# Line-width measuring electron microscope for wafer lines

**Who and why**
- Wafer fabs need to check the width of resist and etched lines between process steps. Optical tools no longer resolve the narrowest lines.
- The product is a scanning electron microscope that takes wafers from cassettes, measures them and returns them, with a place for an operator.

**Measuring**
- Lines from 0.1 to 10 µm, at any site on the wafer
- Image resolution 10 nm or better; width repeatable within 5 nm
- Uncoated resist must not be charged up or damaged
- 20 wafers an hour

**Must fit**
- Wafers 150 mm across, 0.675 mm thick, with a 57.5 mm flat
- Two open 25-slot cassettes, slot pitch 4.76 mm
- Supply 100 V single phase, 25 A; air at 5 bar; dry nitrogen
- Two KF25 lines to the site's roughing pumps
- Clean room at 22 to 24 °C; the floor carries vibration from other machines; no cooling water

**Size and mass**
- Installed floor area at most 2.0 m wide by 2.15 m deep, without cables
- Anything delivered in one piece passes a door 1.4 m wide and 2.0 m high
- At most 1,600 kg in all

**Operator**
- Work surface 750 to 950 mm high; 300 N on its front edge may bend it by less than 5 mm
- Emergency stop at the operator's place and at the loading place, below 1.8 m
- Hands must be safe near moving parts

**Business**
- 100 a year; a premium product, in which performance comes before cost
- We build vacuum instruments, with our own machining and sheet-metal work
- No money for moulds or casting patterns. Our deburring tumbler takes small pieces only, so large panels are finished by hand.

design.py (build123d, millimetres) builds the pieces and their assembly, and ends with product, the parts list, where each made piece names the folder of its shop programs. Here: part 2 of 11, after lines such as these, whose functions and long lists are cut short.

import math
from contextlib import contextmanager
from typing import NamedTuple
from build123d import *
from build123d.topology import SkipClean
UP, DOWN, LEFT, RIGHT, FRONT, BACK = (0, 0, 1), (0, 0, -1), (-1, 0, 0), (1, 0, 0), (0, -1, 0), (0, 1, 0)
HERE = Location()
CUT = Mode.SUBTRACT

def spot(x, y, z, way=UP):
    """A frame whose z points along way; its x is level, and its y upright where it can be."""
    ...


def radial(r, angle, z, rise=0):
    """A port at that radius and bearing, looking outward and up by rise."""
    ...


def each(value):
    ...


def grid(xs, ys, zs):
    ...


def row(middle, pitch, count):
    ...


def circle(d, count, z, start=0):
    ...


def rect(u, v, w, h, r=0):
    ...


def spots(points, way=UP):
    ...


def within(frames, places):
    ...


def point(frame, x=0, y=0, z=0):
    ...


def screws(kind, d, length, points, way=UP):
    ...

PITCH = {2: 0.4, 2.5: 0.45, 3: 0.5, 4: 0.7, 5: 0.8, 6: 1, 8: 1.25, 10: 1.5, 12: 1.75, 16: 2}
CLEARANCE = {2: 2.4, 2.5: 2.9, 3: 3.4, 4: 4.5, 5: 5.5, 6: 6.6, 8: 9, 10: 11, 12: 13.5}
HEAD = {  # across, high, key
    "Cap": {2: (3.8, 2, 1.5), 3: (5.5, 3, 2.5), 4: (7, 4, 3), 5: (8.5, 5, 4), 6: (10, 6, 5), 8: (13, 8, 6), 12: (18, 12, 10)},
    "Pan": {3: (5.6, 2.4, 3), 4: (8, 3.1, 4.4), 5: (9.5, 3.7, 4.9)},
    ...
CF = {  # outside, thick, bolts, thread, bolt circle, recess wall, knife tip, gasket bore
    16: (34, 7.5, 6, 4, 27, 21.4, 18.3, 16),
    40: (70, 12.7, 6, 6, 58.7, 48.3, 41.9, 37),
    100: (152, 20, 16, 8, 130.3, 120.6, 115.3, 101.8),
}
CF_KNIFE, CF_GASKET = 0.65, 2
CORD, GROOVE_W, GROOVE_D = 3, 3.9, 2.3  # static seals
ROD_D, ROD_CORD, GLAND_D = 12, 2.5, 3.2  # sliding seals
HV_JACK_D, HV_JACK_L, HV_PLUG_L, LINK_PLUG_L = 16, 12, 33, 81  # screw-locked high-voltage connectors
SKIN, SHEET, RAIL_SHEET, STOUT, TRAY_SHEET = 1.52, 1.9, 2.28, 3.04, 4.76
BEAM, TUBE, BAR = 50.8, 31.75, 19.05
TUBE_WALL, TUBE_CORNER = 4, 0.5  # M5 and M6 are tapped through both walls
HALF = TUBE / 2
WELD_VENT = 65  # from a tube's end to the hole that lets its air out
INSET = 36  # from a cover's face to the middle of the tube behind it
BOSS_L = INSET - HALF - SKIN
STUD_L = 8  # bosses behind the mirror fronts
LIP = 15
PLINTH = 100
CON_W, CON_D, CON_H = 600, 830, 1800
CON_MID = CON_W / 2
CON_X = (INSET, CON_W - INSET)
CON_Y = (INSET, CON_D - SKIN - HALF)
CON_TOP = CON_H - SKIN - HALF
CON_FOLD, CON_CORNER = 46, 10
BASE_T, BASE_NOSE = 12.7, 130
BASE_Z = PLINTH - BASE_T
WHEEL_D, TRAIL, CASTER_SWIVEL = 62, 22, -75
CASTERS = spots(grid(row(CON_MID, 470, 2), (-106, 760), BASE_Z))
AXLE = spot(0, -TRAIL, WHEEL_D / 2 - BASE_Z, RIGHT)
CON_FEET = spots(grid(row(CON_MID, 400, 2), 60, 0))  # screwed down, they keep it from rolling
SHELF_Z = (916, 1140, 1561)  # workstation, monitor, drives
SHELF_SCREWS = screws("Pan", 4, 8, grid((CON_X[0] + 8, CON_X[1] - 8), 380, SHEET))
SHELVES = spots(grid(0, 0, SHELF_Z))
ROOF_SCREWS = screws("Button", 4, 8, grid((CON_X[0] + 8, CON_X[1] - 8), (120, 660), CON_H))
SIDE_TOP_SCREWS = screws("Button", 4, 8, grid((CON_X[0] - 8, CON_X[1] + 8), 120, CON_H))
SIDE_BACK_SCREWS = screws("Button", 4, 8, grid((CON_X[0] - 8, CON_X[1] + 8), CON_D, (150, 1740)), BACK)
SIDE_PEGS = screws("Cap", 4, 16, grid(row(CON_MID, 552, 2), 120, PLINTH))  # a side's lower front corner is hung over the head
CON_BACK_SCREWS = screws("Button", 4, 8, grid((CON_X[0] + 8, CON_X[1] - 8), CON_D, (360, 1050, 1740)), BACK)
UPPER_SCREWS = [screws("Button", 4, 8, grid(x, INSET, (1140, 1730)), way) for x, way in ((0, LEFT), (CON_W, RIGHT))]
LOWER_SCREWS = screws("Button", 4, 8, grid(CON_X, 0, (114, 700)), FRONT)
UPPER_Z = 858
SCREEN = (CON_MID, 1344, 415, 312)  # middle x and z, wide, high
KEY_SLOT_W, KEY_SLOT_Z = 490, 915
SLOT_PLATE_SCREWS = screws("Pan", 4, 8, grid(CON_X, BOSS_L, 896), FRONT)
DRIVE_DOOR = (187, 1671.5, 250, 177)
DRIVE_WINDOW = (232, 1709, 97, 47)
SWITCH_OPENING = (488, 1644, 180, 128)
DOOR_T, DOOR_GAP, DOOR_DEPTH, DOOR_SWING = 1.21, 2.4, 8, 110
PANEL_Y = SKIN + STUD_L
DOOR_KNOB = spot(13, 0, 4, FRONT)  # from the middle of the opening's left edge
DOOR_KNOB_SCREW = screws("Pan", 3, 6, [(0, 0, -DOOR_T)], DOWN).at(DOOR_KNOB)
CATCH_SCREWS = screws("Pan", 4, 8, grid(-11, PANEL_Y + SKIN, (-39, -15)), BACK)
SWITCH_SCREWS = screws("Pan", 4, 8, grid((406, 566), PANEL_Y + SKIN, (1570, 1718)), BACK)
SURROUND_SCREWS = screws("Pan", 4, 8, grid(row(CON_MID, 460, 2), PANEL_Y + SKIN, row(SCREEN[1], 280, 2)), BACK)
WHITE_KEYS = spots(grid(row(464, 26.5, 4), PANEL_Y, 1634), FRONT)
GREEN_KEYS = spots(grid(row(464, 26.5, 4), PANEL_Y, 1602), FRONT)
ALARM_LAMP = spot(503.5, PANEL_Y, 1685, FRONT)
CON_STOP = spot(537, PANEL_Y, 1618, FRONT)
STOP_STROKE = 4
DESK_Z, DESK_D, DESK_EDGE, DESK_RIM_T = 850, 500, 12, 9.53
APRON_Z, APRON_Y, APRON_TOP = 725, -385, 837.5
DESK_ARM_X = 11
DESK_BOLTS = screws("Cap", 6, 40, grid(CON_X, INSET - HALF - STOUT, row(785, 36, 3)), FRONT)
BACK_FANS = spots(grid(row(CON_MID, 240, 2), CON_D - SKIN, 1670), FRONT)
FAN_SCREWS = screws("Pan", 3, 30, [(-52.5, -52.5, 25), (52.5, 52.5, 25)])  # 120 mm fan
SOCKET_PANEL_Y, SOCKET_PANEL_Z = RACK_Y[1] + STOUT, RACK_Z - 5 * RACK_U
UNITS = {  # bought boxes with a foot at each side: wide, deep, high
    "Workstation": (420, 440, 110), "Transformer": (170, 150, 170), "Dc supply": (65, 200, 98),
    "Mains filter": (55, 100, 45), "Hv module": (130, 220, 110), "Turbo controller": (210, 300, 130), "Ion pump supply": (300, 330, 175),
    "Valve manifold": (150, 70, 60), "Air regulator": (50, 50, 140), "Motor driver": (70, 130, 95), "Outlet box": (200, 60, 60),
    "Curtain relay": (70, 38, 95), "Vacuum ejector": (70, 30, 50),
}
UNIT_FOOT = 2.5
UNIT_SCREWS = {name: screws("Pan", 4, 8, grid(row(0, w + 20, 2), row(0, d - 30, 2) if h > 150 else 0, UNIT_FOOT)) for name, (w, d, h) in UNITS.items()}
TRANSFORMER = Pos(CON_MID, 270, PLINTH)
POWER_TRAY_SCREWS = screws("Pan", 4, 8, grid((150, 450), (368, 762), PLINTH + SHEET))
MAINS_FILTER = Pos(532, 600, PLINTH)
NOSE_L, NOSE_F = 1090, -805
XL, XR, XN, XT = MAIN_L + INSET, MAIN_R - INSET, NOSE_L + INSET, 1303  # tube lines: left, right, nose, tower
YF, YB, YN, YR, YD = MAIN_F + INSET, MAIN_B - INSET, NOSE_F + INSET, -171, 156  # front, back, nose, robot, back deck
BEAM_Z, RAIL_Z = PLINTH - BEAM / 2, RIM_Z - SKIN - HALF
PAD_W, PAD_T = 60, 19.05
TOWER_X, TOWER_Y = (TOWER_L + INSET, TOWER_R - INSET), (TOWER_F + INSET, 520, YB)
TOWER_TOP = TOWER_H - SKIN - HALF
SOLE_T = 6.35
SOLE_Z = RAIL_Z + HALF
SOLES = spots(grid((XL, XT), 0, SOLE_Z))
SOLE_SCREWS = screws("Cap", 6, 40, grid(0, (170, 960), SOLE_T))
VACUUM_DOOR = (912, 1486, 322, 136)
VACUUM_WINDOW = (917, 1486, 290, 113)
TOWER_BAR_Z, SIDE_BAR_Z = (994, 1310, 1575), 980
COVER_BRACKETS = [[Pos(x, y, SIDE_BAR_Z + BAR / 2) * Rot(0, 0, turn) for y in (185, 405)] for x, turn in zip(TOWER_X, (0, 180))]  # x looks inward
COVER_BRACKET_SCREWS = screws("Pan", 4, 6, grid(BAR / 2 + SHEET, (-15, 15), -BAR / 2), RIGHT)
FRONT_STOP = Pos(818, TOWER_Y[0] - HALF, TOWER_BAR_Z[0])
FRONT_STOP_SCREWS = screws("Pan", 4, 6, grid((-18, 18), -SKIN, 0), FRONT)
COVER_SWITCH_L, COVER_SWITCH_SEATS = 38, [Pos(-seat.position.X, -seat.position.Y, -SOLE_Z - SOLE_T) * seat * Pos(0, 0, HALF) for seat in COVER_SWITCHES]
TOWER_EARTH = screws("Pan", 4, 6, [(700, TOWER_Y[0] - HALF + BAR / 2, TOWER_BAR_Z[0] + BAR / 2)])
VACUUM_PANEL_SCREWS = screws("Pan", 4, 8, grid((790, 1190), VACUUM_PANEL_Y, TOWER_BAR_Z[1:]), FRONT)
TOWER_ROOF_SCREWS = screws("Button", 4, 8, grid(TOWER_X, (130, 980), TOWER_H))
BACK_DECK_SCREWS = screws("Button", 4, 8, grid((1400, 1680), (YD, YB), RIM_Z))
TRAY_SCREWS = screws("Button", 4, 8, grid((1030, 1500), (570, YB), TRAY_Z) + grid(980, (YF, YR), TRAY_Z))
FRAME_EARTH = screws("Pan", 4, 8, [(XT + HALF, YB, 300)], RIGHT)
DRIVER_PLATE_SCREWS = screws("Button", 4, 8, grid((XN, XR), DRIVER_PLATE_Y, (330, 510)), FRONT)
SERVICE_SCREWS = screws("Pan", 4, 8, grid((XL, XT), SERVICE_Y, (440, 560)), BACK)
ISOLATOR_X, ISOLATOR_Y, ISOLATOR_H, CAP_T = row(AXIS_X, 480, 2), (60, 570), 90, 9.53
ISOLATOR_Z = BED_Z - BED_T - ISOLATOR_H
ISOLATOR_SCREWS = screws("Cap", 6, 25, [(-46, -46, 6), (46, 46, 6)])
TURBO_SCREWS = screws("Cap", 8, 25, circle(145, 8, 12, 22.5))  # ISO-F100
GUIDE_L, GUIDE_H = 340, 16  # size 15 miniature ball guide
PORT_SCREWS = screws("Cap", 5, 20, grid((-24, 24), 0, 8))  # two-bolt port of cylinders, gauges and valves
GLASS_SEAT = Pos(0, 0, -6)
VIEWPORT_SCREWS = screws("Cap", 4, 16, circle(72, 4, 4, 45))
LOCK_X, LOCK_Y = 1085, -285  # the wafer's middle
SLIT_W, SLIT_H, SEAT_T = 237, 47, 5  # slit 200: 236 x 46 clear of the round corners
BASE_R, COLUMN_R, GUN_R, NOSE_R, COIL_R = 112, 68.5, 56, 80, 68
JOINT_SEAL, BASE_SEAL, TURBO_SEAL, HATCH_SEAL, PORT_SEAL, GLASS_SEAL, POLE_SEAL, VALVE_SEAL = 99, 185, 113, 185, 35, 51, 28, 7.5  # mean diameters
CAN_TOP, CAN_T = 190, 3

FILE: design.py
MULTIPLIER_SCREWS = screws("Pan", 3, 6, circle(27, 2, CAN_TOP, -25))
CAN_SET_SCREW = screws("Set", 4, 6, [(34, 0, 130)], RIGHT)
MULTIPLIER_LEAD, SCINTILLATOR_PORT, HV_FEEDTHROUGH_L = spot(-18, 0, 163, LEFT), radial(19, 150, 26), 24
PREAMP = radial(COLUMN_R - 2, 0, 1052)
PLUG_BRACKETS = [radial(COLUMN_R - 2, 270, z) for z in (1234, 1143)]
FLAT_SCREWS = screws("Pan", 3, 6, grid((-6.5, 6.5), 0, SKIN))
COIL_SOCKET = spot(16, 0, 35, LEFT)

# ---------------------------------------------------------------- loader

ROBOT_X, ROBOT_Y = 1417, LOCK_Y
ROBOT = Pos(ROBOT_X, ROBOT_Y, 0)
DECK_Z, DECK_T, DECK_W, DECK_F, DECK_B, SWEEP_R = 833, 6.35, 648, -749, -445, 191
DECK_RAIL_Z = DECK_Z - DECK_T - HALF
NOSE_RAIL_Z = DECK_RAIL_Z - TUBE
DECK_SCREW_X, DECK_SCREW_Y = 295, (-727, -463)
DECK_SCREWS = screws("Pan", 4, 12, [(ROBOT_X, DECK_SCREW_Y[0], DECK_Z)])
STRIP_Z, STRIP_SLOPE, STRIP_HEM, STRIP_LEAD_Z = 831, 10, 768, 805
STRIP_B = YN + HALF + SKIN
STRIP_SCREWS = screws("Pan", 4, 8, grid((1200, 1350, 1620), STRIP_B, NOSE_RAIL_Z), BACK)
KEY_PLATES = [Pos(x, NOSE_F, STRIP_Z) * Rot(STRIP_SLOPE, 0, 0) * Pos(0, 23, 0) for x in row(ROBOT_X - 4, 392, 2)]
KEY_PLATE_T = 0.61
LOADER_KEYS = spots(grid(row(3, 30, 4), 0, KEY_PLATE_T))
CASSETTE_R, CASSETTE_ANGLE, CASSETTE_Z, CASSETTE_T = 368, 30, 853, 7.94
CASSETTES = [ROBOT * Rot(0, 0, a) * Pos(0, -CASSETTE_R, CASSETTE_Z) for a in (-CASSETTE_ANGLE, CASSETTE_ANGLE)]
CASSETTE_POSTS = grid((-22, 22), (-30, 30), 0) + [(0, -110, 0)]
CASSETTE_SCREWS = screws("Flat", 4, 25, CASSETTE_POSTS)
H_BARS = spots(grid(0, (-14, 14), 0))
H_BAR_SCREWS = screws("Flat", 3, 12, grid((-20, 20), 0, 8))
CASSETTE_GUIDE_SCREWS = screws("Cap", 3, 12, grid((-50, 50), (-108, -76), 4))
END_STOPS = spots(grid((-106, 106), 97, 0))
END_STOP_SCREWS = screws("Cap", 3, 12, grid(0, (-8, 8), 6))
CASSETTE_SWITCHES, SWITCH_LEAD_HOLE = spots(grid((-50, 50), 0, -CASSETTE_T)), Pos(0, -68, 0)
CASSETTE_SWITCH_SCREWS = screws("Pan", 3, 6, grid((-10, 10), -40, -2), DOWN)
GUARD_X, GUARD_Y, GUARD_L, GUARD_Z, GUARD_H, GUARD_D = 385, -634, 380, 892, 290, 45
GUARDS = [Pos(ROBOT_X, GUARD_Y, GUARD_Z) * Rot(0, 0, a) * Pos(GUARD_X, 0, 0) for a in (0, 180)]
GUARD_FEET = [[place * Pos(0, side * (y - GUARD_Y), 0) for y in DECK_SCREW_Y] for place, side in zip(GUARDS, (1, -1))]
GUARD_FOOT_SCREWS = screws("Cap", 5, 40, [(DECK_SCREW_X - GUARD_X, 0, DECK_Z - GUARD_Z + 22)])
GUARD_SCREWS = screws("Pan", 5, 12, [(0, 0, 17)], RIGHT)
PANE_SCREWS = screws("Pan", 3, 6, grid(-STOUT - 3, (-125, 125), (36, GUARD_H - 36)), LEFT)
CURTAIN_L, CURTAIN_LEAD_X, CURTAIN_LEAD_Y = 240, 262, -736
CURTAIN_TOP = spot(-STOUT, 0, GUARD_H - 18, LEFT)
CURTAIN_ENDS = [spot(-STOUT, y, 149, LEFT) * Rot(0, 0, 90) for y in row(0, GUARD_L - 36, 2)]
CURTAIN_SCREWS = screws("Pan", 3, 6, grid(row(0, CURTAIN_L + 10, 2), 0, 3))

WELL_RAIL_Z = (355, 700)
WELL_Z = WELL_RAIL_Z[1] + HALF + TUBE + STOUT
WELL_X, WELL_F, WELL_B = (XT, 1660), -435, 135
WELL_SCREWS = screws("Pan", 4, 8, grid(WELL_X, -420, WELL_Z) + [(WELL_X[0], -120, WELL_Z), (WELL_X[1], 105, WELL_Z)])
SKIRT_Z, SKIRT_W = 777, 216
SKIRT_POSTS = circle(90, 3, WELL_Z, 30)
SKIRT_SCREWS = screws("Pan", 3, 30, [(x, y, SKIRT_Z) for x, y, _ in SKIRT_POSTS])
HOOD_L, HOOD_R, HOOD_F, HOOD_B, HOOD_Z, HOOD_LIP = 1242, 1772, -412, -50, 1102, 28
HOOD_POST, NICHE_L, NICHE_B, NICHE_Z = 15.875, 1420, 130, 990
HOOD_POSTS = grid(1708, (-388, -115), WELL_Z) + grid((1275, 1375), -70, WELL_Z)
HOOD_WALL_X, HOOD_WALL_Y = HOOD_POSTS[0][0] + HOOD_POST / 2, HOOD_POSTS[2][1] + HOOD_POST / 2
HOOD_SCREWS = screws("Pan", 5, 12, [(x, y, HOOD_Z) for x, y, _ in HOOD_POSTS])
HOOD_FOOT_SCREWS = screws("Pan", 5, 12, [(x, y, WELL_Z - STOUT) for x, y, _ in HOOD_POSTS], DOWN)
HOOD_STOP = Pos(1688, -362, HOOD_Z)

LIFT_RANGE, TURN_RANGE, REACH, REACH_LEAD = (-22, 150), (-160, 160), 295, 10
STAND_B = YR - HALF - ROBOT_Y  # lift and turn drives
STAND_F = STAND_B - 12.7
STAND_SCREWS = screws("Cap", 6, 40, grid((-80, 15), STAND_F + 4.5, WELL_RAIL_Z[0]) + grid((-80, 120), STAND_F + 4.5, WELL_RAIL_Z[1]), FRONT)
LIFT_GUIDES = spots(grid((-45, 45), STAND_F, 555), FRONT)
LIFT_BLOCKS = spots(grid(0, (-88, -32), 0))
SADDLE_B = STAND_F - GUIDE_H
SADDLE_Z, PLATFORM_Z, PLATFORM_TOP, LIFT_STOP_D = 445, 548, 560, 16
LIFT_STOP_SCREWS = screws("Cap", 5, 25, [(0, STAND_F - 15, SADDLE_Z + LIFT_RANGE[0] - LIFT_STOP_D / 2), (0, STAND_F - 15, PLATFORM_TOP + LIFT_RANGE[1] + LIFT_STOP_D / 2)], FRONT)
SADDLE_SCREWS = screws("Cap", 5, 25, grid((-20, 20), SADDLE_B - 6, PLATFORM_TOP))
LIFT_MOTOR, LIFT_NUT = spot(95, 45, 395, DOWN), spot(95, 45, PLATFORM_Z, DOWN)
LIFT_BRACKET_SCREWS = screws("Cap", 5, 25, grid((83, 107), STAND_B, 405), BACK)
TURN_MOTOR = spot(0, 0, PLATFORM_Z, DOWN)
TURN_CASE, REACH_CABLE_D, SUCTION_HOSE_D = (90, 15), 3, 2
SPINDLE_SEAT_D = 20.012  # m5
TURN_TAIL = TURN_MOTOR * Pos(0, 0, sum(TURN_CASE))
TRUNK_FLANGE = PLATFORM_TOP + 8
TRUNK_SCREWS = screws("Cap", 5, 20, circle(80, 4, TRUNK_FLANGE, 20))
TRUNK_TOP, TRUNK_BEARINGS, SPINDLE_Z = 806, (590, 794), PLATFORM_TOP + 6
SPINDLE_SET_SCREW = screws("Set", 4, 6, [(0, -9.5, PLATFORM_Z + 27)], FRONT)
BOOM_W, BOOM_L, BOOM_Z, BOOM_TOP, LEAD_Z = 52, 366, 813, 856.5, 839
BOOM_FLOOR = BOOM_Z + 5
BOOM_SCREWS = screws("Flat", 4, 10, grid((-12, 12), (-10, 10), BOOM_FLOOR))
BOOM_LID_SCREWS = screws("Pan", 3, 6, grid((-22.5, 22.5), (-176, 176), BOOM_TOP + SKIN))
REACH_MOTOR = spot(0, -149, LEAD_Z, FRONT)
REACH_LEAD_OUT = REACH_MOTOR * spot(0, -14, 20, FRONT)
REACH_MOTOR_SCREWS, PILOT_D, PILOT_L = screws("Flat", 2.5, 10, grid((-11.5, 11.5), (-11.5, 11.5), -6), DOWN), 22, 2  # NEMA 11
REACH_RAIL_SCREWS = screws("Pan", 3, 6, grid(0, row(17, 90, 4), BOOM_FLOOR + 2))
SLIDER_Y, SLIDER_L, WRIST_Z, FORK_Z, FORK_T = -132, 22, 861, 867, 2
FORK_MIDDLE = CASSETTE_R - REACH  # where the wafer's middle lies
SLIDER_SCREWS = screws("Cap", 3, 25, grid((-9.5, 9.5), row(SLIDER_Y, 10, 2), BOOM_FLOOR + 31))
WRIST_SCREWS = screws("Flat", 3, 12, grid(0, row(SLIDER_Y, 12, 2), FORK_Z))
FORK_SCREWS = screws("Flat", 3, 12, grid((-13, 13), (-116, -90), FORK_Z + FORK_T + STOUT))
SUCTION_RING, SUCTION_Y = Pos(0, FORK_MIDDLE - 33, FORK_Z), -103
SUCTION_HOLE = SUCTION_RING * Pos(0, -7.5, 0)
SUCTION_PORT = spot(-2.5, 3, BOOM_Z, DOWN)  # the boom's floor is drilled from its elbow to the spindle's bore
WRIST_ELBOW, BOOM_ELBOW = spot(-21, SUCTION_Y, (WRIST_Z + FORK_Z) / 2, LEFT), spot(-BOOM_W / 2, SUCTION_PORT.position.Y, BOOM_Z + 3, LEFT)
ELBOW_OUTLET = spot(10, 0, 10, RIGHT)
ALIGNER_ANGLE, ALIGNER_R = -35, 300
ALIGNER = ROBOT * Rot(0, 0, ALIGNER_ANGLE) * Pos(0, ALIGNER_R, 0)
ALIGNER_Z, ALIGNER_TOP, ALIGNER_HEAD = 834, 859.4, 916
ALIGNER_PLAN = [(-105, -105), (105, -105), (105, 40), (60, 102), (-60, 102), (-105, 40)]
ALIGNER_LEGS = grid((-70, 70), -80, WELL_Z) + [(-20, 60, WELL_Z)]
ALIGNER_LEG = 25.4
ALIGNER_FACE = ALIGNER_LEGS[0][1] - ALIGNER_LEG / 2 - SKIN
ALIGNER_SCREWS = screws("Cap", 6, 100, [(x, y, WELL_Z - STOUT) for x, y, _ in ALIGNER_LEGS], DOWN)
ALIGNER_HEAD_SCREWS = screws("Cap", 6, 80, grid((-35, 35), 92, ALIGNER_HEAD + 12))
ALIGNER_SKIRT_SCREWS = screws("Pan", 3, 6, grid((-70, 70), ALIGNER_FACE, WELL_Z + 60), FRONT)
ALIGNER_MOTOR = spot(0, 0, ALIGNER_Z, DOWN)
CHUCK_SET_SCREW = screws("Set", 4, 6, [(0, -9.5, ALIGNER_TOP + 4)], FRONT)
EDGE_SENSOR = spot(0, 71, ALIGNER_HEAD, DOWN)  # between the wafer's flat and its rim
WELL_LEAD_HOLES = [Pos(1706, -370, 0), ALIGNER * Pos(-100, 70, 0)]  # stop switch, edge sensor

# ---------------------------------------------------------------- welded frames: section, direction, length, where each starts

CON_SPAN, MAIN_SPAN, TOWER_SPAN = CON_X[1] - CON_X[0] - TUBE, XR - XL, TOWER_X[1] - TOWER_X[0] - TUBE
CONSOLE_FRAME = {
    "Console post": (TUBE, UP, CON_TOP + HALF - PLINTH, [(x, y, PLINTH) for y in CON_Y for x in CON_X]),
    "Console side tube": (TUBE, BACK, CON_Y[1] - CON_Y[0] - TUBE, grid(CON_X, CON_Y[0] + HALF, [z - HALF for z in SHELF_Z] + [CON_TOP])),
    "Console cross tube": (TUBE, RIGHT, CON_SPAN, grid(CON_X[0] + HALF, CON_Y, (825, CON_TOP)) + [(CON_X[0] + HALF, CON_Y[1], SHELF_Z[2] - HALF)]),
}
MAIN_FRAME = {
    "Left beam": (BEAM, BACK, YB - YF + BEAM, [(XL, YF - BEAM / 2, BEAM_Z)]),
    "Cross beam": (BEAM, RIGHT, MAIN_SPAN - BEAM, grid(XL + BEAM / 2, (YF, YR, *ISOLATOR_Y, YB), BEAM_Z)),
    "Right beam": (BEAM, BACK, YB - YN + BEAM, [(XR, YN - BEAM / 2, BEAM_Z)]),
    "Nose side beam": (BEAM, BACK, YF - YN - BEAM, [(XN, YN + BEAM / 2, BEAM_Z)]),
    "Nose beam": (BEAM, RIGHT, XR - XN, [(XN - BEAM / 2, YN, BEAM_Z)]),
    "Isolator post": (BEAM, UP, ISOLATOR_Z - CAP_T - PLINTH, grid(ISOLATOR_X, ISOLATOR_Y, PLINTH)),
    "Isolator brace": (TUBE, BACK, ISOLATOR_Y[1] - ISOLATOR_Y[0] - BEAM, grid(ISOLATOR_X, ISOLATOR_Y[0] + BEAM / 2, 420)),
    "Main post": (TUBE, UP, RAIL_Z - HALF - PLINTH, grid(XL, (YF, -20, 60, YB), PLINTH) + grid((700, 1052), YF, PLINTH)
                  + grid(XT, (570, YB), PLINTH) + grid(XR, (YR, 570, YB), PLINTH)),
    "Nose post": (TUBE, UP, NOSE_RAIL_Z - HALF - PLINTH, grid((XN, XR), (YN, YF), PLINTH) + [(1690, YN, PLINTH)]),
    "Well post": (TUBE, UP, WELL_RAIL_Z[1] + HALF - PLINTH, grid(WELL_X, 60, PLINTH) + [(XT, YR, PLINTH), (XN, -570, PLINTH)]),
    "Short rail": (TUBE, RIGHT, XR - XT - TUBE, grid(XT + HALF, YR, WELL_RAIL_Z) + [(XL + HALF, YF, RAIL_Z), (XT + HALF, YD, RAIL_Z)]),
    "Well rail": (TUBE, BACK, WELL_B - WELL_F, grid(WELL_X, WELL_F, WELL_RAIL_Z[1] + TUBE)),
    "Nose rail": (TUBE, RIGHT, XR - XN + TUBE, grid(XN - HALF, (YN, YF), NOSE_RAIL_Z)),
    "Deck rail": (TUBE, BACK, 300, grid(row(ROBOT_X, 582, 2), DECK_F, DECK_RAIL_Z)),
    "Deck middle rail": (TUBE, BACK, 260, [(ROBOT_X, DECK_F, DECK_RAIL_Z)]),
    "Left rail": (TUBE, BACK, YB - YF + TUBE, [(XL, YF - HALF, RAIL_Z)]),
    "Right rail": (TUBE, BACK, YB + HALF - WELL_F, [(XR, WELL_F, RAIL_Z)]),
    "Back rail": (TUBE, RIGHT, MAIN_SPAN - TUBE, [(XL + HALF, YB, RAIL_Z)]),
    "Middle rail": (TUBE, BACK, YB - TOWER_Y[0], [(XT, TOWER_Y[0] - HALF, RAIL_Z)]),
}
TOWER_FRAME = {
    "Tower post": (TUBE, UP, TOWER_TOP - HALF - SOLE_Z - SOLE_T, grid(TOWER_X, TOWER_Y, SOLE_Z + SOLE_T)),
    "Tower bar": (BAR, RIGHT, TOWER_SPAN, grid(TOWER_X[0] + HALF, TOWER_Y[0] - HALF + BAR / 2, TOWER_BAR_Z) + [(TOWER_X[0] + HALF, YB, TOWER_BAR_Z[0])]),
    "Tower side bar": (BAR, BACK, TOWER_Y[1] - TOWER_Y[0] - TUBE, grid(TOWER_X, TOWER_Y[0] + HALF, SIDE_BAR_Z)),
    "Tower top rail": (TUBE, BACK, YB - TOWER_Y[0] + TUBE, grid(TOWER_X, TOWER_Y[0] - HALF, TOWER_TOP)),
    "Tower cross rail": (TUBE, RIGHT, TOWER_SPAN, grid(TOWER_X[0] + HALF, (TOWER_Y[0], YB), TOWER_TOP)),
}
MEMBERS = CONSOLE_FRAME | MAIN_FRAME | TOWER_FRAME
FRAME_SCREWS = [
    SHELF_SCREWS.at(SHELVES), ROOF_SCREWS, SIDE_TOP_SCREWS, SIDE_BACK_SCREWS, CON_BACK_SCREWS, SLOT_PLATE_SCREWS, DESK_BOLTS,
    SOLE_SCREWS.at(SOLES), VACUUM_PANEL_SCREWS, TOWER_ROOF_SCREWS, BACK_DECK_SCREWS, TRAY_SCREWS,
    DRIVER_PLATE_SCREWS, SERVICE_SCREWS, FRAME_EARTH, TOWER_EARTH, DECK_SCREWS, STRIP_SCREWS, WELL_SCREWS, STAND_SCREWS.at(ROBOT),
    *[GUARD_FOOT_SCREWS.at(feet) for feet in GUARD_FEET], *[COVER_BRACKET_SCREWS.at(side) for side in COVER_BRACKETS], FRONT_STOP_SCREWS.at(FRONT_STOP),
]

# ---------------------------------------------------------------- materials with their finishes

FRAME = ("mild steel S235", "#17191c paint")
IVORY = ("steel DC01", "#dcdad0 paint")
GREY = ("steel DC01", "#aeb3b5 paint")
ZINC = ("steel DC01", "zinc steel")
STAINLESS = ("stainless steel 304", "stainless steel")
MIRROR = ("stainless steel 304", "polished stainless steel")
UHV = ("stainless steel 316L", "stainless steel")
HARD_STAINLESS = ("stainless steel 17-4PH", "stainless steel")
IRON = ("mild steel S235", "nickel")
PERMALLOY = ("nickel alloy mu-metal", "steel")
ALUMINIUM = ("aluminium 6061-T6", "aluminium")
ALU_SHEET = ("aluminium 5052-H32", "aluminium")
BLACK_ALU = ("aluminium 6061-T6", "#15161a anodised")
KOVAR = ("nickel alloy Kovar", "steel")
BRONZE = ("phosphor bronze", "bronze")
ACETAL = ("acetal (POM)", "white plastic")
PTFE = ("PTFE", "white plastic")
PEEK = ("PEEK", "#b9a88a plastic")
ALUMINA = ("ceramic Al2O3", "#ece7da ceramic")
WINDING = ("copper winding", "copper")
BOARD = ("FR4", "green plastic")

# ---------------------------------------------------------------- features; each works on the BuildPart that is open


def feature(solid, at=HERE, mode=Mode.ADD):
    add([solid.moved(place) for place in each(at)], mode=mode)


def block(x0, x1, y0, y1, z0, z1, at=HERE, mode=Mode.ADD):
    with Locations(*within(at, Pos((x0 + x1) / 2, (y0 + y1) / 2, (z0 + z1) / 2))):
        Box(abs(x1 - x0), abs(y1 - y0), abs(z1 - z0), mode=mode)


def notch(x0, x1, y0, y1, z0, z1, at=HERE):
    block(x0, x1, y0, y1, z0, z1, at, CUT)


def boss(d, z0, z1, at=HERE, mode=Mode.ADD):
    with Locations(*within(at, Pos(0, 0, (z0 + z1) / 2))):
        Cylinder(d / 2, abs(z1 - z0), mode=mode)


def bore(d, z0, z1, at=HERE):
    boss(d, z0, z1, at, CUT)


def obround(u, v, w, h):
    return rect(u, v, w, h, min(w, h) / 2)


def polygon(flats, sides=6):
    return [p[:2] for p in circle(flats / math.cos(math.pi / sides), sides, 0, 180 / sides)]


def outline(corners, axis="Z", level=0):
    """A closed sketch line through corners (u, v, radius), square to an axis: X takes (y, z), Y (x, z), Z (x, y)."""
    lay = {"X": lambda u, v: Vector(level, u, v), "Y": lambda u, v: Vector(u, level, v), "Z": lambda u, v: Vector(u, v, level)}[axis]
    tips, turns, edges = [lay(*c[:2]) for c in corners], [], []
    for k, (tip, corner) in enumerate(zip(tips, corners)):
        if len(corner) < 3 or not corner[2]:
            turns.append([tip])
            continue
        back, on = (tips[k - 1] - tip).normalized(), (tips[(k + 1) % len(tips)] - tip).normalized()
        half, r = math.acos(back.dot(on)) / 2, corner[2]
        turns.append([tip + back * (r / math.tan(half)), tip + (back + on).normalized() * (r / math.sin(half) - r), tip + on * (r / math.tan(half))])
    for turn, following in zip(turns, turns[1:] + turns[:1]):
        if len(turn) == 3:
            edges.append(Edge.make_three_point_arc(*turn))
        if (following[0] - turn[-1]).length > 1e-6:
            edges.append(Edge.make_line(turn[-1], following[0]))
    return Wire(edges)


def beside(corners, gap, closed=True):
    """The same line, gap to its left, with concentric radii."""
    tips, moved = [Vector(*c[:2]) for c in corners], []
    for k, (tip, corner) in enumerate(zip(tips, corners)):
        come, go = (tip - tips[k - 1]).normalized(), (tips[(k + 1) % len(tips)] - tip).normalized()
        if not closed:
            come, go = (go if k == 0 else come), (come if k == len(tips) - 1 else go)
        shift = Vector(-come.Y - go.Y, come.X + go.X) * (gap / (1 + come.dot(go)))
        r = corner[2] - math.copysign(1, come.cross(go).Z) * gap if len(corner) > 2 and corner[2] else 0
        moved.append((tip.X + shift.X, tip.Y + shift.Y, r))
    return moved


def extruded(corners, axis, a, b, holes=()):
    face = Face(outline(corners, axis, a), [outline(hole, axis, a) for hole in holes])
    return Solid.extrude(face, Vector({"X": RIGHT, "Y": BACK, "Z": UP}[axis]) * (b - a))


def pad(corners, axis, a, b, at=HERE):
    feature(extruded(corners, axis, a, b), at)


def pocket(corners, axis, a, b, at=HERE):
    feature(extruded(corners, axis, a, b), at, CUT)


def vents(long, wide, axis, a, b, at):
    """A field of slots through a sheet."""
    with SkipClean():
        pocket(obround(0, 0, long, wide), axis, a - 1, b + 1, at)


def turned(profile, at=HERE, mode=Mode.ADD):
    """A profile of (radius, z) revolved about z."""
    feature(Solid.revolve(Face(outline(profile, "Y")), 360, Axis.Z), at, mode)


def sleeve(outside, inside, z0, z1, at=HERE, mode=Mode.ADD):
    turned([(inside / 2, z0), (outside / 2, z0), (outside / 2, z1), (inside / 2, z1)], at, mode)


def folded(line, t, axis, a, b):
    """Sheet bent along a line, lying on its left; a third number is a bend's inside radius, which is else t."""
    face = [line[0]]
    for before, corner, after in zip(line, line[1:], line[2:]):
        to_left = (corner[0] - before[0]) * (after[1] - corner[1]) > (corner[1] - before[1]) * (after[0] - corner[0])
        face.append((*corner[:2], (corner[2] if len(corner) > 2 else t) + t * to_left))
    face.append(line[-1])
    pad(face + beside(face, t, closed=False)[::-1], axis, a, b)


def pan(way, level, u0, u1, v0, v1, flanges, t=SKIN, radii=None):
    """A panel whose outer face looks along way, with flanges folded inward at u0, u1, v0 and v1 (0: none) and open corners."""
    normal = [abs(w) for w in way].index(1)
    axis, inward, (u_axis, v_axis) = "XYZ"[normal], -way[normal], [k for k in range(3) if k != normal]
    outer = [(r + t) * bool(f) for r, f in zip(radii or [t] * 4, flanges)]
    flat = (u0 + outer[0], u1 - outer[1], v0 + outer[2], v1 - outer[3])
    pad([(flat[0], flat[2]), (flat[1], flat[2]), (flat[1], flat[3]), (flat[0], flat[3])], axis, level, level + inward * t)
    for k, (edge, depth, r) in enumerate(zip((u0, u1, v0, v1), flanges, outer)):
        if depth:
            side, (across, along, ends) = (-1) ** k, ((u_axis, v_axis, (2, 3)) if k < 2 else (v_axis, u_axis, (0, 1)))
            section = [(edge + side * s, level + inward * n, bend) for s, n, bend in ((r, 0, 0), (0, 0, r), (0, depth, 0), (t, depth, 0), (t, t, r - t), (r, t, 0))]
            section = [(s, n, bend) if across < normal else (n, s, bend) for s, n, bend in section]
            pad(section, "XYZ"[along], flat[ends[0]] + 0.3 * bool(outer[ends[0]]), flat[ends[1]] - 0.3 * bool(outer[ends[1]]))


def drilled(pattern, profile):
    """That hole at each screw of the pattern that reaches the open piece."""
    box, reached = BuildPart._get_context().part.bounding_box(optimal=False), {}
    for place in pattern.places:
        ends = point(place), point(place, z=-pattern.length)
        if all(min(a, b) <= high + 0.01 and max(a, b) >= low - 0.01 for a, b, low, high in zip(*ends, box.min, box.max)):
            reached[tuple(round(v, 2) for v in ends[0] + ends[1])] = place
    if reached:
        turned(profile, list(reached.values()), CUT)


def clear(*patterns, sunk=0):
    """Clearance holes; countersunk for flat heads, counterbored as far as sunk above the head's seat."""
    for p in patterns:
        r, (across, _, _) = CLEARANCE[p.d] / 2, HEAD[p.kind][p.d]
        if p.kind == "Flat":
            mouth = [(r, r - across / 2), (across / 2, 0), (0, 0)]
        elif sunk:
            mouth = [(r, 0), (across / 2 + 0.5, 0), (across / 2 + 0.5, sunk), (0, sunk)]
        else:
            mouth = [(r, 0), (0, 0)]
        drilled(p, [(0, -p.length), (r, -p.length), *mouth])


def tap(*patterns, past=0):
    """Tapped holes, 1.5 pitches (and past) beyond the screw's tip, with the core drilled two pitches further."""
    for p in patterns:
        pitch, top = PITCH[p.d], 9 * (p.kind == "Set")
        thread, core = -p.length - 1.5 * pitch - past, (p.d - pitch) / 2
        drilled(p, [(0, thread - 2 * pitch), (core, thread - 2 * pitch), (core, thread), (p.d / 2, thread), (p.d / 2, top), (0, top)])


def ring_groove(d, at):
    sleeve(d + GROOVE_W, d - GROOVE_W, -GROOVE_D, 0, at, CUT)


def cord_groove(path, at):
    feature(extruded(beside(path, -GROOVE_W / 2), "Z", -GROOVE_D, 0, [beside(path, GROOVE_W / 2)]), at, CUT)


def rod_port(at, depth, d=ROD_D):
    """A rod's way through a vacuum wall, with the gland of its O-ring at the outer face."""
    bore(d + 0.2, -depth, 0, at)
    bore(d + 4, -GLAND_D, 0, at)


def bolted_port(at, depth, d=ROD_D):
    rod_port(at, depth, d)
    tap(PORT_SCREWS.at(at))


def turbo_port(at, depth):
    bore(102, -depth, 0, at)  # ISO-F100
    ring_groove(TURBO_SEAL, at)
    tap(TURBO_SCREWS.at(at))


def viewport_seat(at, depth):
    bore(42, -depth, 0, at)
    bore(60.5, -6, 0, at)
    ring_groove(GLASS_SEAL, at * GLASS_SEAT)
    tap(VIEWPORT_SCREWS.at(at))


def knife_edge(size, at=HERE):
    """The recess and knife edge of a CF flange whose face looks along z."""
    wall, tip = CF[size][5] / 2, CF[size][6] / 2
    fall = (wall - tip) * math.tan(math.radians(20))
    turned([(0, -1.2), (tip - 0.2, -1.2), (tip, -CF_KNIFE), (wall, -CF_KNIFE - fall), (wall, 0), (0, 0)], at, CUT)


def kf_flange(at=HERE, length=20):
    """A KF25 flange whose face looks along z."""
    back = 3 + 6 * math.tan(math.radians(15))
    turned([(11, -length), (14, -length), (14, -back), (20, -3), (20, 0), (13.1, 0), (13.1, -2.5), (11, -2.5)], at)


def slit(margin=0):
    return rect(0, 0, SLIT_W + 2 * margin, SLIT_H + 2 * margin, 4 + margin)


def thread(male, d, start, end, pitch=None):
    return {"male": male, "d": d, "pitch": pitch or PITCH[d], "from": list(start), "to": list(end)}


def axial(male, d, z0, z1, pitch=None):
    return [thread(male, d, (0, 0, z0), (0, 0, z1), pitch)]


def panel_threads(d, places):
    return [thread(False, d, point(place), point(place, z=-STOUT), 1) for place in places]


def jack_threads(places):
    return [thread(True, HV_JACK_D, point(place), point(place, z=-HV_JACK_L), 1) for place in each(places)]


def tapped(pattern, grip):
    """The threads that a bought unit offers to screws which first pass through grip."""
    return [thread(False, pattern.d, point(p, z=-grip), point(p, z=-pattern.length - 1.5 * PITCH[pattern.d])) for p in pattern.places]


PIECES = {}


def listed(**entry):
    def note(make):
        folder = make.__name__.removeprefix("make_")
        PIECES[folder.replace("_", " ").capitalize()] = entry if "bought" in entry else {"folder": folder, **entry}
        return make
    return note


def made(stock, finish=None, **more):
    return listed(material=stock[0], finish=finish or stock[1], **more)


def bought(what, finish, grams=None, **more):
    return listed(bought=what, finish=finish, **({"grams": grams} if grams else {}), **more)


# ---------------------------------------------------------------- standard parts


def make_screw(kind, d, length):
    across, high, key = HEAD[kind][d]
    r, head, tip = d / 2, across / 2, min(0.12 * d, 0.6)
    top = {
        "Cap": [(r, 0), (head, 0), (head, 0.9 * high), (0.9 * head, high), (0, high)],
        "Pan": [(r, 0), (head, 0), (head, 0.6 * high), (0.65 * head, high), (0, high)],
        "Button": [(r, 0), (head, 0), (head, 0.25 * high), (0.55 * head, high), (0, high)],
        "Flat": [(r, -high), (head, 0), (0, 0)],
        "Set": [(r, 0), (0, 0)],
    }[kind]
    crown = top[-1][1]
    with BuildPart() as p:
        turned([(0, -length), (r - tip, -length), (r, tip - length), *top])
        if kind == "Pan":
            notch(-key / 2, key / 2, -0.4, 0.4, crown / 2, crown, [HERE, Rot(0, 0, 90)])
        else:
            pocket(polygon(key), "Z", crown - 0.4 * d, crown)
    return p.part


def plain_ring(outside, inside, z0, z1):
    with BuildPart() as p:
        sleeve(outside, inside, z0, z1)
    return p.part


def make_o_ring(inside, cord):
    with BuildPart() as p:
        Torus((inside + cord) / 2, cord / 2)
    return p.part


def cord_seal(path):
    line = outline(path)
    with BuildPart() as p:
        with BuildSketch(Plane(line @ 0, z_dir=line % 0)):
            Circle(CORD / 2)
        sweep(path=line)
    return p.part


@bought("levelling foot M16 x 110, pad 60, 10 kN", "zinc steel", 380, material="steel", threads=axial(True, 16, 24, 125))
def make_levelling_foot():
    with BuildPart() as p:
        turned([(0, 0), (30, 0), (30, 5), (12, 14), (8, 14), (8, 125), (0, 125)])
        pad(polygon(19), "Z", 14, 24)
    return p.part


@bought("ISO4032 M16", "zinc steel")
def make_foot_nut():
    with BuildPart() as p:
        pad(polygon(24), "Z", 0, 14.8, Rot(0, 0, 30))
        bore(16, 0, 14.8)
    return p.part


def square_key(grip=SKIN, proud=6):
    with BuildPart() as p:
        pad(rect(0, 0, 19, 19, 1), "Z", 0, proud / 2)
        pad(rect(0, 0, 14.5, 14.5, 1.5), "Z", proud / 2, proud)
        boss(16, -12, 0)
        boss(14, -24, -12)
        pad([(7, -grip), (8.5, -grip), (7.6, -grip - 5), (7, -grip - 5)], "Y", -1.5, 1.5, [HERE, Rot(0, 0, 180)])  # snap tongues
    return p.part


SMALL_THREAD, STOP_THREAD = axial(True, 16, 0, -12, 1), axial(True, 22, 0, -12, 1)


@bought("lit push switch 16 mm, square, snap-in, white, 24 V 1 A", "white plastic", 9)
def make_white_key():
    return square_key()

@bought("lit push switch 16 mm, square, snap-in, green, 24 V 1 A", "#1f5a43 plastic", 9)
def make_green_key():
    return square_key()


@bought("lit push switch 16 mm, square, snap-in, black, 24 V 1 A", "black plastic", 9)
def make_black_key():
    return square_key()


@bought("status lamp 16 mm, square, snap-in, ivory, with leads, 24 V 0.5 W", "#ecebe0 plastic", 9)
def make_loader_key():
    return square_key(SKIN + KEY_PLATE_T, 1.2)


@bought("pilot lamp 16 mm, square, snap-in, red, 24 V", "#9c2238 plastic", 8)
def make_alarm_lamp():
    return square_key()


@bought("ring nut M16 x 1", "black plastic", 1, threads=axial(False, 16, 0, 4, 1))
def make_small_ring_nut():
    return plain_ring(20, 16, 0, 4)


@bought("ring nut M22 x 1", "black plastic", 3, threads=axial(False, 22, 0, 5, 1))
def make_large_ring_nut():
    return plain_ring(28, 22, 0, 5)


STOP_SWITCH = "emergency stop switch 22 mm, latching, twist release, 2 NC, 250 V 3 A"


@bought(STOP_SWITCH, "chrome", 45, threads=STOP_THREAD)
def make_stop_switch():
    with BuildPart() as p:
        turned([(0, -42), (10, -42), (10, -12), (11, -12), (11, 0), (15, 0), (15, 12), (7, 12), (7, -4), (0, -4)])
    return p.part


@bought(STOP_SWITCH, "#d8202f plastic", 12)
def make_stop_button():
    with BuildPart() as p:
        turned([(0, 1), (6.9, 1), (6.9, 12 + STOP_STROKE), (20, 12 + STOP_STROKE), (20, 27, 5), (0, 29)])
    return p.part


def round_socket():
    with BuildPart() as p:
        turned([(0, -18), (10, -18), (10, -12), (11, -12), (11, 0), (11.5, 0), (11.5, 17), (9, 17), (9, 5), (7.5, 5), (7.5, 16), (0, 16)])
        pad(polygon(27), "Z", 0, 4)
    return p.part


@bought("screw-in panel socket M23, 12 poles, 250 V 8 A", "nickel", 60, threads=STOP_THREAD)
def make_panel_socket():
    return round_socket()


@bought("screw-in power connector M23, 2 poles and leading earth, 630 V 28 A", "nickel", 70, threads=STOP_THREAD)
def make_power_socket():
    return round_socket()


@bought("screw-in high-voltage socket 10 kV 3 A, 4 poles and an interlock pair, potted at the back", "nickel", 60, threads=STOP_THREAD + axial(True, 23, 17, 5, 1))
def make_hv_socket():
    return round_socket()


@bought("bulkhead push-in union for 6 mm tube, M16 x 1", "nickel", 25, threads=SMALL_THREAD)
def make_gas_union():
    with BuildPart() as p:
        pad(polygon(19), "Z", 0, 5)
        boss(16, -12, 0)
        boss(13, -20, 12)
        bore(6, -20, 12)
    return p.part


@bought("digital panel meter, snap-in, 5 V 1 W", "#1b1d20 plastic", 70)
def make_panel_meter():
    with BuildPart() as p:
        pad(rect(0, 0, 90, 32, 2), "Z", 0, 3)
        block(-35, 35, -13, 13, -25, 0)
        notch(-32, 32, -10, 10, 2.5, 3)
        pad([(34, -SHEET), (36, -SHEET), (35, -SHEET - 6), (34, -SHEET - 6)], "Y", -4, 4, [HERE, Rot(0, 0, 180)])  # snap tongues
    return p.part


def meter_opening(at):
    pocket(rect(0, 0, 71, 27), "Z", -3, 0, at)


def boxed_unit(name, slots=0):
    """A bought box on two feet, with a recessed connector field at the back and vent slots on top."""
    w, d, h = UNITS[name]
    with BuildPart() as p:
        pad(rect(0, 0, w, d, 3), "Z", 0, h)
        pad(rect(0, 0, w + 34, d - 10, 3), "Z", 0, UNIT_FOOT)
        notch(8 - w / 2, w / 2 - 8, d / 2 - 2, d / 2, 12, h - 12)
        if slots:
            notch(10 - w / 2, w / 2 - 10, -2, 2, h - 2, h, spots(grid(0, row(0, 12, slots), 0)))
        clear(UNIT_SCREWS[name])
    return p.part


# ---------------------------------------------------------------- frames


def member(name):
    """A length of square tube or bar along z, tapped for whatever is screwed to any of its copies."""
    size, way, length, starts = MEMBERS[name]
    with BuildPart() as p:
        if size == BAR:
            pad(rect(0, 0, size, size), "Z", 0, length)
        else:
            with BuildSketch():
                RectangleRounded(size, size, TUBE_WALL + TUBE_CORNER)
                RectangleRounded(size - 2 * TUBE_WALL, size - 2 * TUBE_WALL, TUBE_CORNER, mode=CUT)
            extrude(amount=length)
            bore(3.5, -size / 2, 0, spot(0, -size / 2, WELD_VENT, FRONT))
        tap(*[pattern.seen_from(spots(starts, way)) for pattern in FRAME_SCREWS])
    return p.part


@made(FRAME)
def make_console_post():
    return member("Console post")


@made(FRAME)
def make_console_side_tube():
    return member("Console side tube")


@made(FRAME)
def make_console_cross_tube():
    return member("Console cross tube")


@made(FRAME)
def make_left_beam():
    return member("Left beam")


@made(FRAME)
def make_cross_beam():
    return member("Cross beam")


@made(FRAME)
def make_right_beam():
    return member("Right beam")


@made(FRAME)
def make_nose_side_beam():
    return member("Nose side beam")


@made(FRAME)
def make_nose_beam():
    return member("Nose beam")


@made(FRAME)
def make_isolator_post():
    return member("Isolator post")


@made(FRAME)
def make_isolator_brace():
    return member("Isolator brace")


@made(FRAME)
def make_main_post():
    return member("Main post")


@made(FRAME)
def make_nose_post():
    return member("Nose post")


@made(FRAME)
def make_well_post():
    return member("Well post")


@made(FRAME)
def make_short_rail():
    return member("Short rail")


@made(FRAME)
def make_well_rail():
    return member("Well rail")


@made(FRAME)
def make_nose_rail():
    return member("Nose rail")


@made(FRAME)
def make_deck_rail():
    return member("Deck rail")


@made(FRAME)
def make_deck_middle_rail():
    return member("Deck middle rail")


@made(FRAME)
def make_left_rail():
    return member("Left rail")


@made(FRAME)
def make_right_rail():
    return member("Right rail")


@made(FRAME)
def make_back_rail():
    return member("Back rail")


@made(FRAME)
def make_middle_rail():
    return member("Middle rail")


@made(FRAME, threads=[thread(False, 12, point(seat), point(seat, z=-TUBE_WALL), 1) for seat in COVER_SWITCH_SEATS])
def make_tower_post():
    with BuildPart() as p:
        add(member("Tower post"))
        bore(12, -TUBE_WALL, 0, COVER_SWITCH_SEATS)
    return p.part


@made(FRAME)
def make_tower_bar():
    return member("Tower bar")


@made(FRAME)
def make_tower_side_bar():
    return member("Tower side bar")


@made(FRAME)
def make_tower_top_rail():
    return member("Tower top rail")


@made(FRAME)
def make_tower_cross_rail():
    return member("Tower cross rail")


@made(FRAME)
def make_cover_boss():
    with BuildPart() as p:
        boss(12.7, -SKIN - BOSS_L, -SKIN)
        bore(3.3, -SKIN - BOSS_L, -SKIN)
        bore(4, -SKIN - 10, -SKIN)
    return p.part


@made(STAINLESS)
def make_front_boss():
    return plain_ring(12.7, 4, -SKIN - STUD_L, -SKIN)


@made(FRAME)
def make_foot_pad():
    with BuildPart() as p:
        pad(rect(0, 0, PAD_W, PAD_W, 3), "Z", 0, PAD_T)
        bore(16, 0, PAD_T)
    return p.part


@made(FRAME)
def make_isolator_cap():
    with BuildPart() as p:
        pad(rect(0, 0, 112, 112, 6), "Z", -CAP_T, 0)
        bore(12, -CAP_T, 0)  # vents the post
        tap(ISOLATOR_SCREWS)
    return p.part


@made(FRAME)
def make_tower_sole():
    with BuildPart() as p:
        block(-15, BEAM - 15, TOWER_Y[0] - HALF - 5, YB + HALF + 2, 0, SOLE_T)
        clear(SOLE_SCREWS)
    return p.part


# ---------------------------------------------------------------- display unit: base and skin


@made(FRAME, "#12161c paint")
def make_console_base():
    with BuildPart() as p:
        pad([(10, -BASE_NOSE, 3), (CON_W - 10, -BASE_NOSE, 3), (CON_W - 10, CON_D, 3), (10, CON_D, 3)], "Z", BASE_Z, PLINTH)
        pocket(obround(CON_MID, 0, 320, 14), "Z", BASE_Z, PLINTH, spots(grid(0, row(120, 30, 4), 0)))  # air inlet
        bore(12, 0, BASE_T, CASTERS)  # M12
        bore(16, BASE_Z, PLINTH, CON_FEET)  # M16
        tap(SIDE_PEGS, POWER_TRAY_SCREWS, UNIT_SCREWS["Transformer"].at(TRANSFORMER), UNIT_SCREWS["Mains filter"].at(MAINS_FILTER), past=7)
    return p.part


CASTER = "swivel castor, polyurethane wheel 62, stem M12, 150 kg"


@bought(CASTER, "zinc steel", 320, material="steel", threads=axial(True, 12, 0, 12))
def make_caster_fork():  # its swivel is drawn fast
    axle_z, swivel = AXLE.position.Z, Rot(0, 0, CASTER_SWIVEL)
    with BuildPart() as p:
        pad([(-22, -12), (22, -12), (20, -24), (8 - TRAIL, axle_z - 9, 6), (-10 - TRAIL, axle_z - 9, 6), (-12 - TRAIL, -30)], "X", -18, 18, swivel)
        notch(-15, 15, -60, 30, -BASE_Z, -16, swivel)
        pad(polygon(30), "Z", -4, 0)
        boss(50, -12, -4)
        boss(12, 0, 12)
        boss(10, -20, 20, swivel * AXLE)
    return p.part


@bought(CASTER, "#2c3330 plastic", 140)
def make_caster_wheel():
    with BuildPart() as p:
        turned([(5.1, -14.7), (11, -14.7), (12, -10), (22, -10), (23, -13), (WHEEL_D / 2, -13, 4),
                (WHEEL_D / 2, 13, 4), (23, 13), (22, 10), (12, 10), (11, 14.7), (5.1, 14.7)])
    return p.part


def wrapped_front(x0, x1, y, fold, corner, z0, z1):
    folded([(x0, y + fold), (x0, y, corner - SKIN), (x1, y, corner - SKIN), (x1, y + fold)], SKIN, "Z", z0, z1)


@made(MIRROR)
def make_upper_front():
    with BuildPart() as p:
        wrapped_front(0, CON_W, 0, CON_FOLD, CON_CORNER, UPPER_Z, CON_H)
        for opening, r in ((SCREEN, 10), (DRIVE_DOOR, 1), (SWITCH_OPENING, 3)):
            pocket(rect(*opening, r), "Y", 0, SKIN)
        notch(CON_MID - KEY_SLOT_W / 2, CON_MID + KEY_SLOT_W / 2, 0, SKIN, UPPER_Z, KEY_SLOT_Z)
        clear(*UPPER_SCREWS)
    return p.part


@made(IVORY)
def make_lower_front():
    with BuildPart() as p:
        wrapped_front(0, CON_W, 0, CON_FOLD, CON_CORNER, PLINTH + 2, APRON_TOP)
        notch(DESK_ARM_X - 0.5, CON_W - DESK_ARM_X + 0.5, 0, SKIN, APRON_Z, APRON_TOP)  # the desk's arms and cables pass here
        pocket(rect(CON_MID, PLINTH, 36, 34, 3), "Y", 0, SKIN)
        clear(LOWER_SCREWS)
    return p.part


@made(IVORY, "#d6d7d6 paint")
def make_console_left_side():
    with BuildPart() as p:
        pan(LEFT, 0, CON_FOLD + 1, CON_D, PLINTH + 1, CON_H, (LIP, INSET - 0.5, LIP, INSET - 0.5), radii=[2] * 4)
        block(-12, 11, -20, 20, 1, 1 + SKIN, SIDE_PEGS.places[0])
        pocket(obround(0, 0, 8, 14), "Z", 1, 1 + SKIN, SIDE_PEGS.places[0])
        clear(SIDE_TOP_SCREWS, SIDE_BACK_SCREWS)
    return p.part


def mirrored(part, x):
    with BuildPart() as p:
        mirror(part, about=Plane.YZ.offset(x))
    return p.part


@made(IVORY, "#d6d7d6 paint")
def make_console_right_side():
    return mirrored(make_console_left_side(), CON_MID)


@made(IVORY)
def make_console_roof():
    edge, front = INSET + 0.5, SKIN + 0.5
    with BuildPart() as p:
        pad([(front, front, 8), (CON_W - front, front, 8), (CON_W - front, CON_FOLD), (CON_W - edge, CON_FOLD), (CON_W - edge, CON_D),
             (edge, CON_D), (edge, CON_FOLD), (front, CON_FOLD)], "Z", CON_H - SKIN, CON_H)
        clear(ROOF_SCREWS)
    return p.part


@made(IVORY)
def make_console_back():
    with BuildPart() as p:
        block(INSET + 0.5, CON_W - INSET - 0.5, CON_D - SKIN, CON_D, PLINTH + 2, CON_H - 2)
        pocket(rect(CON_MID, SOCKET_PANEL_Z + 100, 440, 90, 8), "Y", CON_D - SKIN, CON_D)
        clear(CON_BACK_SCREWS)
        tap(FAN_SCREWS.at(BACK_FANS))
        vents(90, 6, "Z", -SKIN, 0, within(BACK_FANS, spots(grid(0, row(0, 10, 10), 0))))
        vents(90, 5, "Y", CON_D - SKIN, CON_D, spots(grid(row(CON_MID, 110, 4), 0, row(1000, 14, 6))))
    return p.part


@made(ZINC, "#8d7426 paint")
def make_slot_plate():
    with BuildPart() as p:
        pan(FRONT, BOSS_L, 22, CON_W - 22, DESK_Z + 8, 935, (0, 0, 0, 0))
        clear(SLOT_PLATE_SCREWS)
    return p.part


@made(ZINC, "#08090a paint")
def make_monitor_surround():
    x, z, w, h = SCREEN
    with BuildPart() as p:
        pad(rect(x, z, w + 62, h + 36, 4), "Y", PANEL_Y, PANEL_Y + SKIN)
        pocket(rect(x, z, w - 30, h - 24, 12), "Y", PANEL_Y, PANEL_Y + SKIN)
        clear(SURROUND_SCREWS)
    return p.part


@made(("acrylic", "#060808 plastic"))
def make_screen_filter():
    x, z, w, h = SCREEN
    with BuildPart() as p:
        pad(rect(x, z, w + 24, h + 24, 4), "Y", SKIN, SKIN + 3)  # smoked contrast filter
    return p.part


@made(("foam", "black foam"))
def make_screen_gasket():
    x, z, w, h = SCREEN
    with BuildPart() as p:
        pad(rect(x, z, w + 24, h + 24, 4), "Y", SKIN + 2, PANEL_Y + 1)  # free thickness
        pocket(rect(x, z, w, h, 4), "Y", SKIN + 2, PANEL_Y + 1)
    return p.part


@made(GREY)
def make_switch_panel():
    x, z, w, h = SWITCH_OPENING
    with BuildPart() as p:
        pad(rect(x, z, w + 20, h + 38, 3), "Y", PANEL_Y, PANEL_Y + SKIN)
        bore(16.2, -SKIN, 0, [*WHITE_KEYS, *GREEN_KEYS, ALARM_LAMP])
        bore(22.3, -SKIN, 0, CON_STOP)
        clear(SWITCH_SCREWS)
    return p.part


# ---------------------------------------------------------------- doors, drawn with the front's face at y = 0


def hinge_place(opening):
    return Pos(opening[0] + opening[2] / 2 - DOOR_GAP / 2, -2.5, opening[1])


def catch_place(opening):
    return Pos(opening[0] - opening[2] / 2, 0, opening[1])


def door(opening, window):
    x, z, w, h = opening
    with BuildPart() as p:
        pan(FRONT, 0, x - w / 2 + DOOR_GAP, x + w / 2 - DOOR_GAP, z - h / 2 + DOOR_GAP, z + h / 2 - DOOR_GAP, [DOOR_DEPTH] * 4, DOOR_T)
        pocket(rect(*window, 2), "Y", 0, DOOR_T)
        clear(DOOR_KNOB_SCREW.at(catch_place(opening)))
    return p.part


def door_pane(window):
    x, z, w, h = window
    with BuildPart() as p:
        pad(rect(x, z, w + 7, h + 10, 2), "Y", DOOR_T, DOOR_T + 2)
    return p.part


@made(("stainless steel 430", MIRROR[1]))
def make_drive_door():
    return door(DRIVE_DOOR, DRIVE_WINDOW)


@made(("acrylic", "#2b2b33 plastic"))
def make_drive_door_pane():
    return door_pane(DRIVE_WINDOW)


@made(("stainless steel 430", MIRROR[1]))
def make_vacuum_door():
    return door(VACUUM_DOOR, VACUUM_WINDOW)


@made(("acrylic", "clear"))
def make_vacuum_door_pane():
    return door_pane(VACUUM_WINDOW)


@made(STAINLESS, "blackened steel")
def make_door_knob():
    with BuildPart() as p:
        turned([(0, 0), (4, 0), (4, 6), (6, 8), (6, 14, 1.5), (0, 14)])
        tap(DOOR_KNOB_SCREW.seen_from(DOOR_KNOB))
    return p.part


HINGE = "weld-on stainless hinge 110 long with a stop at 110 degrees"


def hinge_dog(start, z0, z1):
    """The sector on a knuckle that ends the swing."""
    sector = Solid.revolve(Face(outline([(1.05, z0), (2, z0), (2, z1), (1.05, z1)], "Y")), (360 - DOOR_SWING) / 2, Axis.Z)
    feature(sector, Rot(0, 0, start))


@bought(HINGE, "stainless steel", 18, material="stainless steel 304")
def make_hinge_fixed_leaf():
    with BuildPart() as p:
        pad([(0.4, 0), (1.2, 0), (1.2, 2.5 + SKIN), (14, 2.5 + SKIN), (14, 3.3 + SKIN), (0.4, 3.3 + SKIN)], "Z", -55, 55)
        boss(4, -55, 55)
        bore(5, -20, 20)
        boss(2, -20, 20)
        hinge_dog(DOOR_SWING, 17, 20)
    return p.part


@bought(HINGE, "stainless steel", 9, material="stainless steel 304")
def make_hinge_door_leaf():
    with BuildPart() as p:
        block(-1.2, -0.4, 2.6, 2.5 + DOOR_DEPTH, -55, 55)
        block(-1.2, -0.4, 0, 2.6, -19.9, 16.9)
        boss(4, -19.9, 16.9)
        bore(2.1, -20, 20)
        hinge_dog((DOOR_SWING - 360) / 2, 16.9, 19.9)
    return p.part


@bought("magnetic catch 15 N", "black plastic", 12)
def make_magnet_catch():
    with BuildPart() as p:
        block(-18, 15, PANEL_Y, PANEL_Y + SKIN, -46, -8)
        block(7, 15, DOOR_T, PANEL_Y, -40, -14)
        clear(CATCH_SCREWS)
    return p.part
